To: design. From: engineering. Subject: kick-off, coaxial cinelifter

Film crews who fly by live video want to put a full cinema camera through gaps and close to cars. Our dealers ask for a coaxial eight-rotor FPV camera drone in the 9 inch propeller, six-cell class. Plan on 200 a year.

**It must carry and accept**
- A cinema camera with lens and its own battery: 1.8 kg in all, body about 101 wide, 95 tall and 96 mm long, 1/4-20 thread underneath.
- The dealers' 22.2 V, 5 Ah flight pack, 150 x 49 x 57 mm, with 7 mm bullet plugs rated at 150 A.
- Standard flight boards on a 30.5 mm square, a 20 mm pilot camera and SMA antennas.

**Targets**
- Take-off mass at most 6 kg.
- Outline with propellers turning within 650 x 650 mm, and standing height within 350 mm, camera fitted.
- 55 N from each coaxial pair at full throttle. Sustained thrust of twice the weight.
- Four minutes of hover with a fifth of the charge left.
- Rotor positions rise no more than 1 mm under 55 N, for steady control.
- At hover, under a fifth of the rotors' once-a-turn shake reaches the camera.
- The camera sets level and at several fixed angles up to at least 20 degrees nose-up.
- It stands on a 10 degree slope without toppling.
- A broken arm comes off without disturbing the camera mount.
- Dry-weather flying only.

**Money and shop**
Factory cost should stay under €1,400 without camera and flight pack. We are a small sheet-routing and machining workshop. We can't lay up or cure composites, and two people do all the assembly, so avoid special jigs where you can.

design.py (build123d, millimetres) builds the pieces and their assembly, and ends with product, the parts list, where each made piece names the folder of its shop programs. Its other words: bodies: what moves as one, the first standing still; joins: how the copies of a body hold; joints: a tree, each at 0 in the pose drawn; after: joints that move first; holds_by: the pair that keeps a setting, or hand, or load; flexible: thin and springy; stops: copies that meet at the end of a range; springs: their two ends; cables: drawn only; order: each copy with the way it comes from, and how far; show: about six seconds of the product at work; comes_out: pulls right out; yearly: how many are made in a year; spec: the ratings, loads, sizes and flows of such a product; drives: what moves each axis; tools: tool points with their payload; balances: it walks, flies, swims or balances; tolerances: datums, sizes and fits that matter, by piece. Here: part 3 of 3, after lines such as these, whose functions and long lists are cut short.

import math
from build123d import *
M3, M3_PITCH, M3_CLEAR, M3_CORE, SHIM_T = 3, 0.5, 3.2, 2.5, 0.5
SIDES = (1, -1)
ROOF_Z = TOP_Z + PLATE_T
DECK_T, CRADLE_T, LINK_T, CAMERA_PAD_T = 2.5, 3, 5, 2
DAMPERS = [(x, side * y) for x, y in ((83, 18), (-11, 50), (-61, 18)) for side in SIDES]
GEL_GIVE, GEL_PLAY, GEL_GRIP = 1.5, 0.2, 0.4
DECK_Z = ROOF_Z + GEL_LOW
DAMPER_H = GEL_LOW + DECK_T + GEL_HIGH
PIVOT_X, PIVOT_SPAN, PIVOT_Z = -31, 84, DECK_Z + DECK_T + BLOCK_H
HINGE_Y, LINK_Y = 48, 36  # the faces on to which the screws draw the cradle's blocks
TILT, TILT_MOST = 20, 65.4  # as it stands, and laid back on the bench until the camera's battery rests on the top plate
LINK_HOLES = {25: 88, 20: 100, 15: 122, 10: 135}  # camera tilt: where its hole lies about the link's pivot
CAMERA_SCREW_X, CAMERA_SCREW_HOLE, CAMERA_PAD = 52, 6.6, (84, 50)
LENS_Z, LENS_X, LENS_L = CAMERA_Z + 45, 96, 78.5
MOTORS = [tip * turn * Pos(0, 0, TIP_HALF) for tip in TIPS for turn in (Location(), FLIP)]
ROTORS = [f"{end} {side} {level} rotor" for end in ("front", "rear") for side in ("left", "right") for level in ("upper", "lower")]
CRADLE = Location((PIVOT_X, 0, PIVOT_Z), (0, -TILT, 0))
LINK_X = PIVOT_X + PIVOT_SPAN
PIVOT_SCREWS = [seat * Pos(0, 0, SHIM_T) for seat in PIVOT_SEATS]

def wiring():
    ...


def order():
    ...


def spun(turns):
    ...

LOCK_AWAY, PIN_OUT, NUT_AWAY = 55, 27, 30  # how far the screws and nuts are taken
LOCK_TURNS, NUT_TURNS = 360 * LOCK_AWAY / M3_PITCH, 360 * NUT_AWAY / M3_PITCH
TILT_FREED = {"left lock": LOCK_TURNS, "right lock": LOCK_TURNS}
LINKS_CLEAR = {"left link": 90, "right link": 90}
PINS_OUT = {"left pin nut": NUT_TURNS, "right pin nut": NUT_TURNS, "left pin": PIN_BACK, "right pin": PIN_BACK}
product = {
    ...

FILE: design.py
    "joints": [
        *[{"name": name, "type": "hinge", "on": "frame", "moves": name, "at": list(motor.position), "axis": [0, 0, 1]} for name, motor in zip(ROTORS, MOTORS)],
        {"name": "deck float", "type": "slide", "on": "frame", "moves": "deck", "at": [0, 0, DECK_Z], "axis": [0, 0, 1], "range": [-GEL_GIVE, GEL_GIVE]},
        # To change the tilt the hinge nuts are eased, the two lock screws come out, and they go back in through another pair of holes: 10, 15, 20 or 25 degrees.
        # To lock it level the links' pins come out too, and each lock screw goes through deck block, link and cradle block. It flies only in these five settings.
        # The rest of the swing is for the bench: laid back by hand, the cradle lets a straight driver at the camera screw.
        {"name": "camera tilt", "type": "hinge", "on": "deck", "moves": "cradle", "at": [PIVOT_X, 0, PIVOT_Z], "axis": [0, -1, 0], "range": [-TILT, TILT_MOST - TILT],
         "after": {**TILT_FREED, **LINKS_CLEAR, **PINS_OUT}, "holds_by": ["Tilt block-5", "Tilt block-1"]},
        *[{"name": f"{name} link", "type": "hinge", "on": "deck", "moves": f"{name} link", "at": [LINK_X, side * LINK_Y, PIVOT_Z], "axis": [0, 1, 0], "range": [-68, 114],
           "after": TILT_FREED, "holds_by": [f"Tilt link-{k + 1}", f"Tilt block-{k + 3}"]} for k, (name, side) in enumerate(zip(("left", "right"), SIDES))],
        *[{"name": f"{name} lock", "type": "screw", "on": "cradle", "moves": f"{name} lock", "at": list(place.position), "axis": [0, side, 0], "pitch": M3_PITCH, "range": [0, LOCK_TURNS], "comes_out": True}
          for name, side, place in zip(("left", "right"), SIDES, PIVOT_SCREWS[4:])],
        *[joint for name, side, place in zip(("left", "right"), SIDES, PIVOT_SCREWS[2:]) for joint in (
            {"name": f"{name} pin", "type": "slide", "on": "deck", "moves": f"{name} pin", "at": list(place.position), "axis": [0, side, 0], "range": [0, PIN_OUT], "after": {f"{name} pin nut": NUT_TURNS}, "comes_out": True},
            {"name": f"{name} pin nut", "type": "screw", "on": f"{name} pin", "moves": f"{name} pin nut", "at": list(place.position), "axis": [0, -side, 0], "pitch": M3_PITCH, "range": [0, NUT_TURNS], "comes_out": True})],
    ],
    "stops": [{"joint": "camera tilt", "at": TILT_MOST - TILT, "between": ["Camera battery-1", "Top plate-1"]}],
    # 0.0091 N m an ampere: 33 A steady, 60 A at the controller's limit; 23,300 rpm unloaded. A rotor hovers near 7,500 rpm and pulls about 30 N at 16,000.
    "drives": [{"joint": name, "by": [f"Stator core-{m + 1}", f"Flux ring-{m + 1}"], "rated": 0.3, "peak": 0.55, "speed": 139800, "brake": False} for m, name in enumerate(ROTORS)],
    "tools": [{"on": "Camera plate-1", "at": list((CRADLE * Pos(CAMERA_SCREW_X, 0, LENS_Z)).position), "payload_kg": 1.8}],
    # The gel bushes are the deck's springs and its stops.
    "springs": [*[{"copy": f"Lower gel-{k}", "from": ["frame", [x, y, ROOF_Z]], "to": ["deck", [x, y, DECK_Z]]} for k, (x, y) in enumerate(DAMPERS, 1)],
                *[{"copy": f"Upper gel-{k}", "from": ["deck", [x, y, DECK_Z + DECK_T]], "to": ["frame", [x, y, ROOF_Z + DAMPER_H]]} for k, (x, y) in enumerate(DAMPERS, 1)]],
    "balances": True,
    # Battery, 22.2 V, about 54 A in a hover: bullet plugs, 8 AWG leads, a splice in each, and from there a 10 AWG pair to each speed controller, with a capacitor on its pads.
    # Any motor may take its 60 A, but not all at once: the flight controller adds both controllers' current readings and scales the common throttle back, to the plugs' 150 A steady
    # (1.95 times the weight in thrust) and to 250 A (2.5 times; 125 A a branch) for 5 s in any 30, which warms a contact by 20 K. It also warns the pilot of low volts.
    # The pack has no fuse or protection chip, and the plugs are the only isolator.
    # Upper motors: the upper controller's four 60 A channels; lower motors: the lower controller's; three 16 AWG wires a motor. Braking and rotor position are electrical.
    # 22.2 V, 5 A: from the upper controller's pads by 25 mm of sleeved 18 AWG to the fuse on the spike absorber, which breaks 1,500 A; behind it lie the suppressor diodes and the regulator's 20 AWG pair.
    # 12 V, 2.4 A: regulator, to the video unit, which feeds the pilot camera and, by two coaxial leads, the antennas.
    # 5 V, 0.6 A and 3.3 V, 0.3 A: made on the flight controller, behind a 1 A fuse, from the 8-way controller leads, which also carry the motor signals and current readings; to gyroscope, processor and receiver.
    # USB and the 5 V converter each feed through a diode, so neither reaches the other.
    # Stop: the radio's disarm switch, or loss of signal, through receiver and flight controller to all eight channels. The cinema camera runs on its own battery.
    "cables": wiring(),
    "order": order(),
    "show": [{"move": TILT_FREED, "seconds": 0.3}, {"move": LINKS_CLEAR, "seconds": 0.3}, {"move": {"camera tilt": max(LINK_HOLES) - TILT}, "seconds": 0.5}, {"move": {"camera tilt": min(LINK_HOLES) - TILT}, "seconds": 0.6},
             {"move": {"camera tilt": 0}, "seconds": 0.3}, {"move": dict.fromkeys(LINKS_CLEAR, 0), "seconds": 0.3}, {"move": dict.fromkeys(TILT_FREED, 0), "seconds": 0.3},
             {"move": spun(1), "seconds": 1, "steady": True}, {"move": {**spun(4), "deck float": -1}, "seconds": 1.3, "steady": True}, {"move": {**spun(8), "deck float": 0}, "seconds": 1.5, "steady": True}],
    "spec": {"grams": 5200,
             "volts": 22.2, "mates": [["Camera screw-1", "1/4-20"]],
             "loads": [{"on": "Motor plate-1", "newtons": 55, "way": [0, 0, 1]}]},  # full thrust of one coaxial pair, an estimate
}
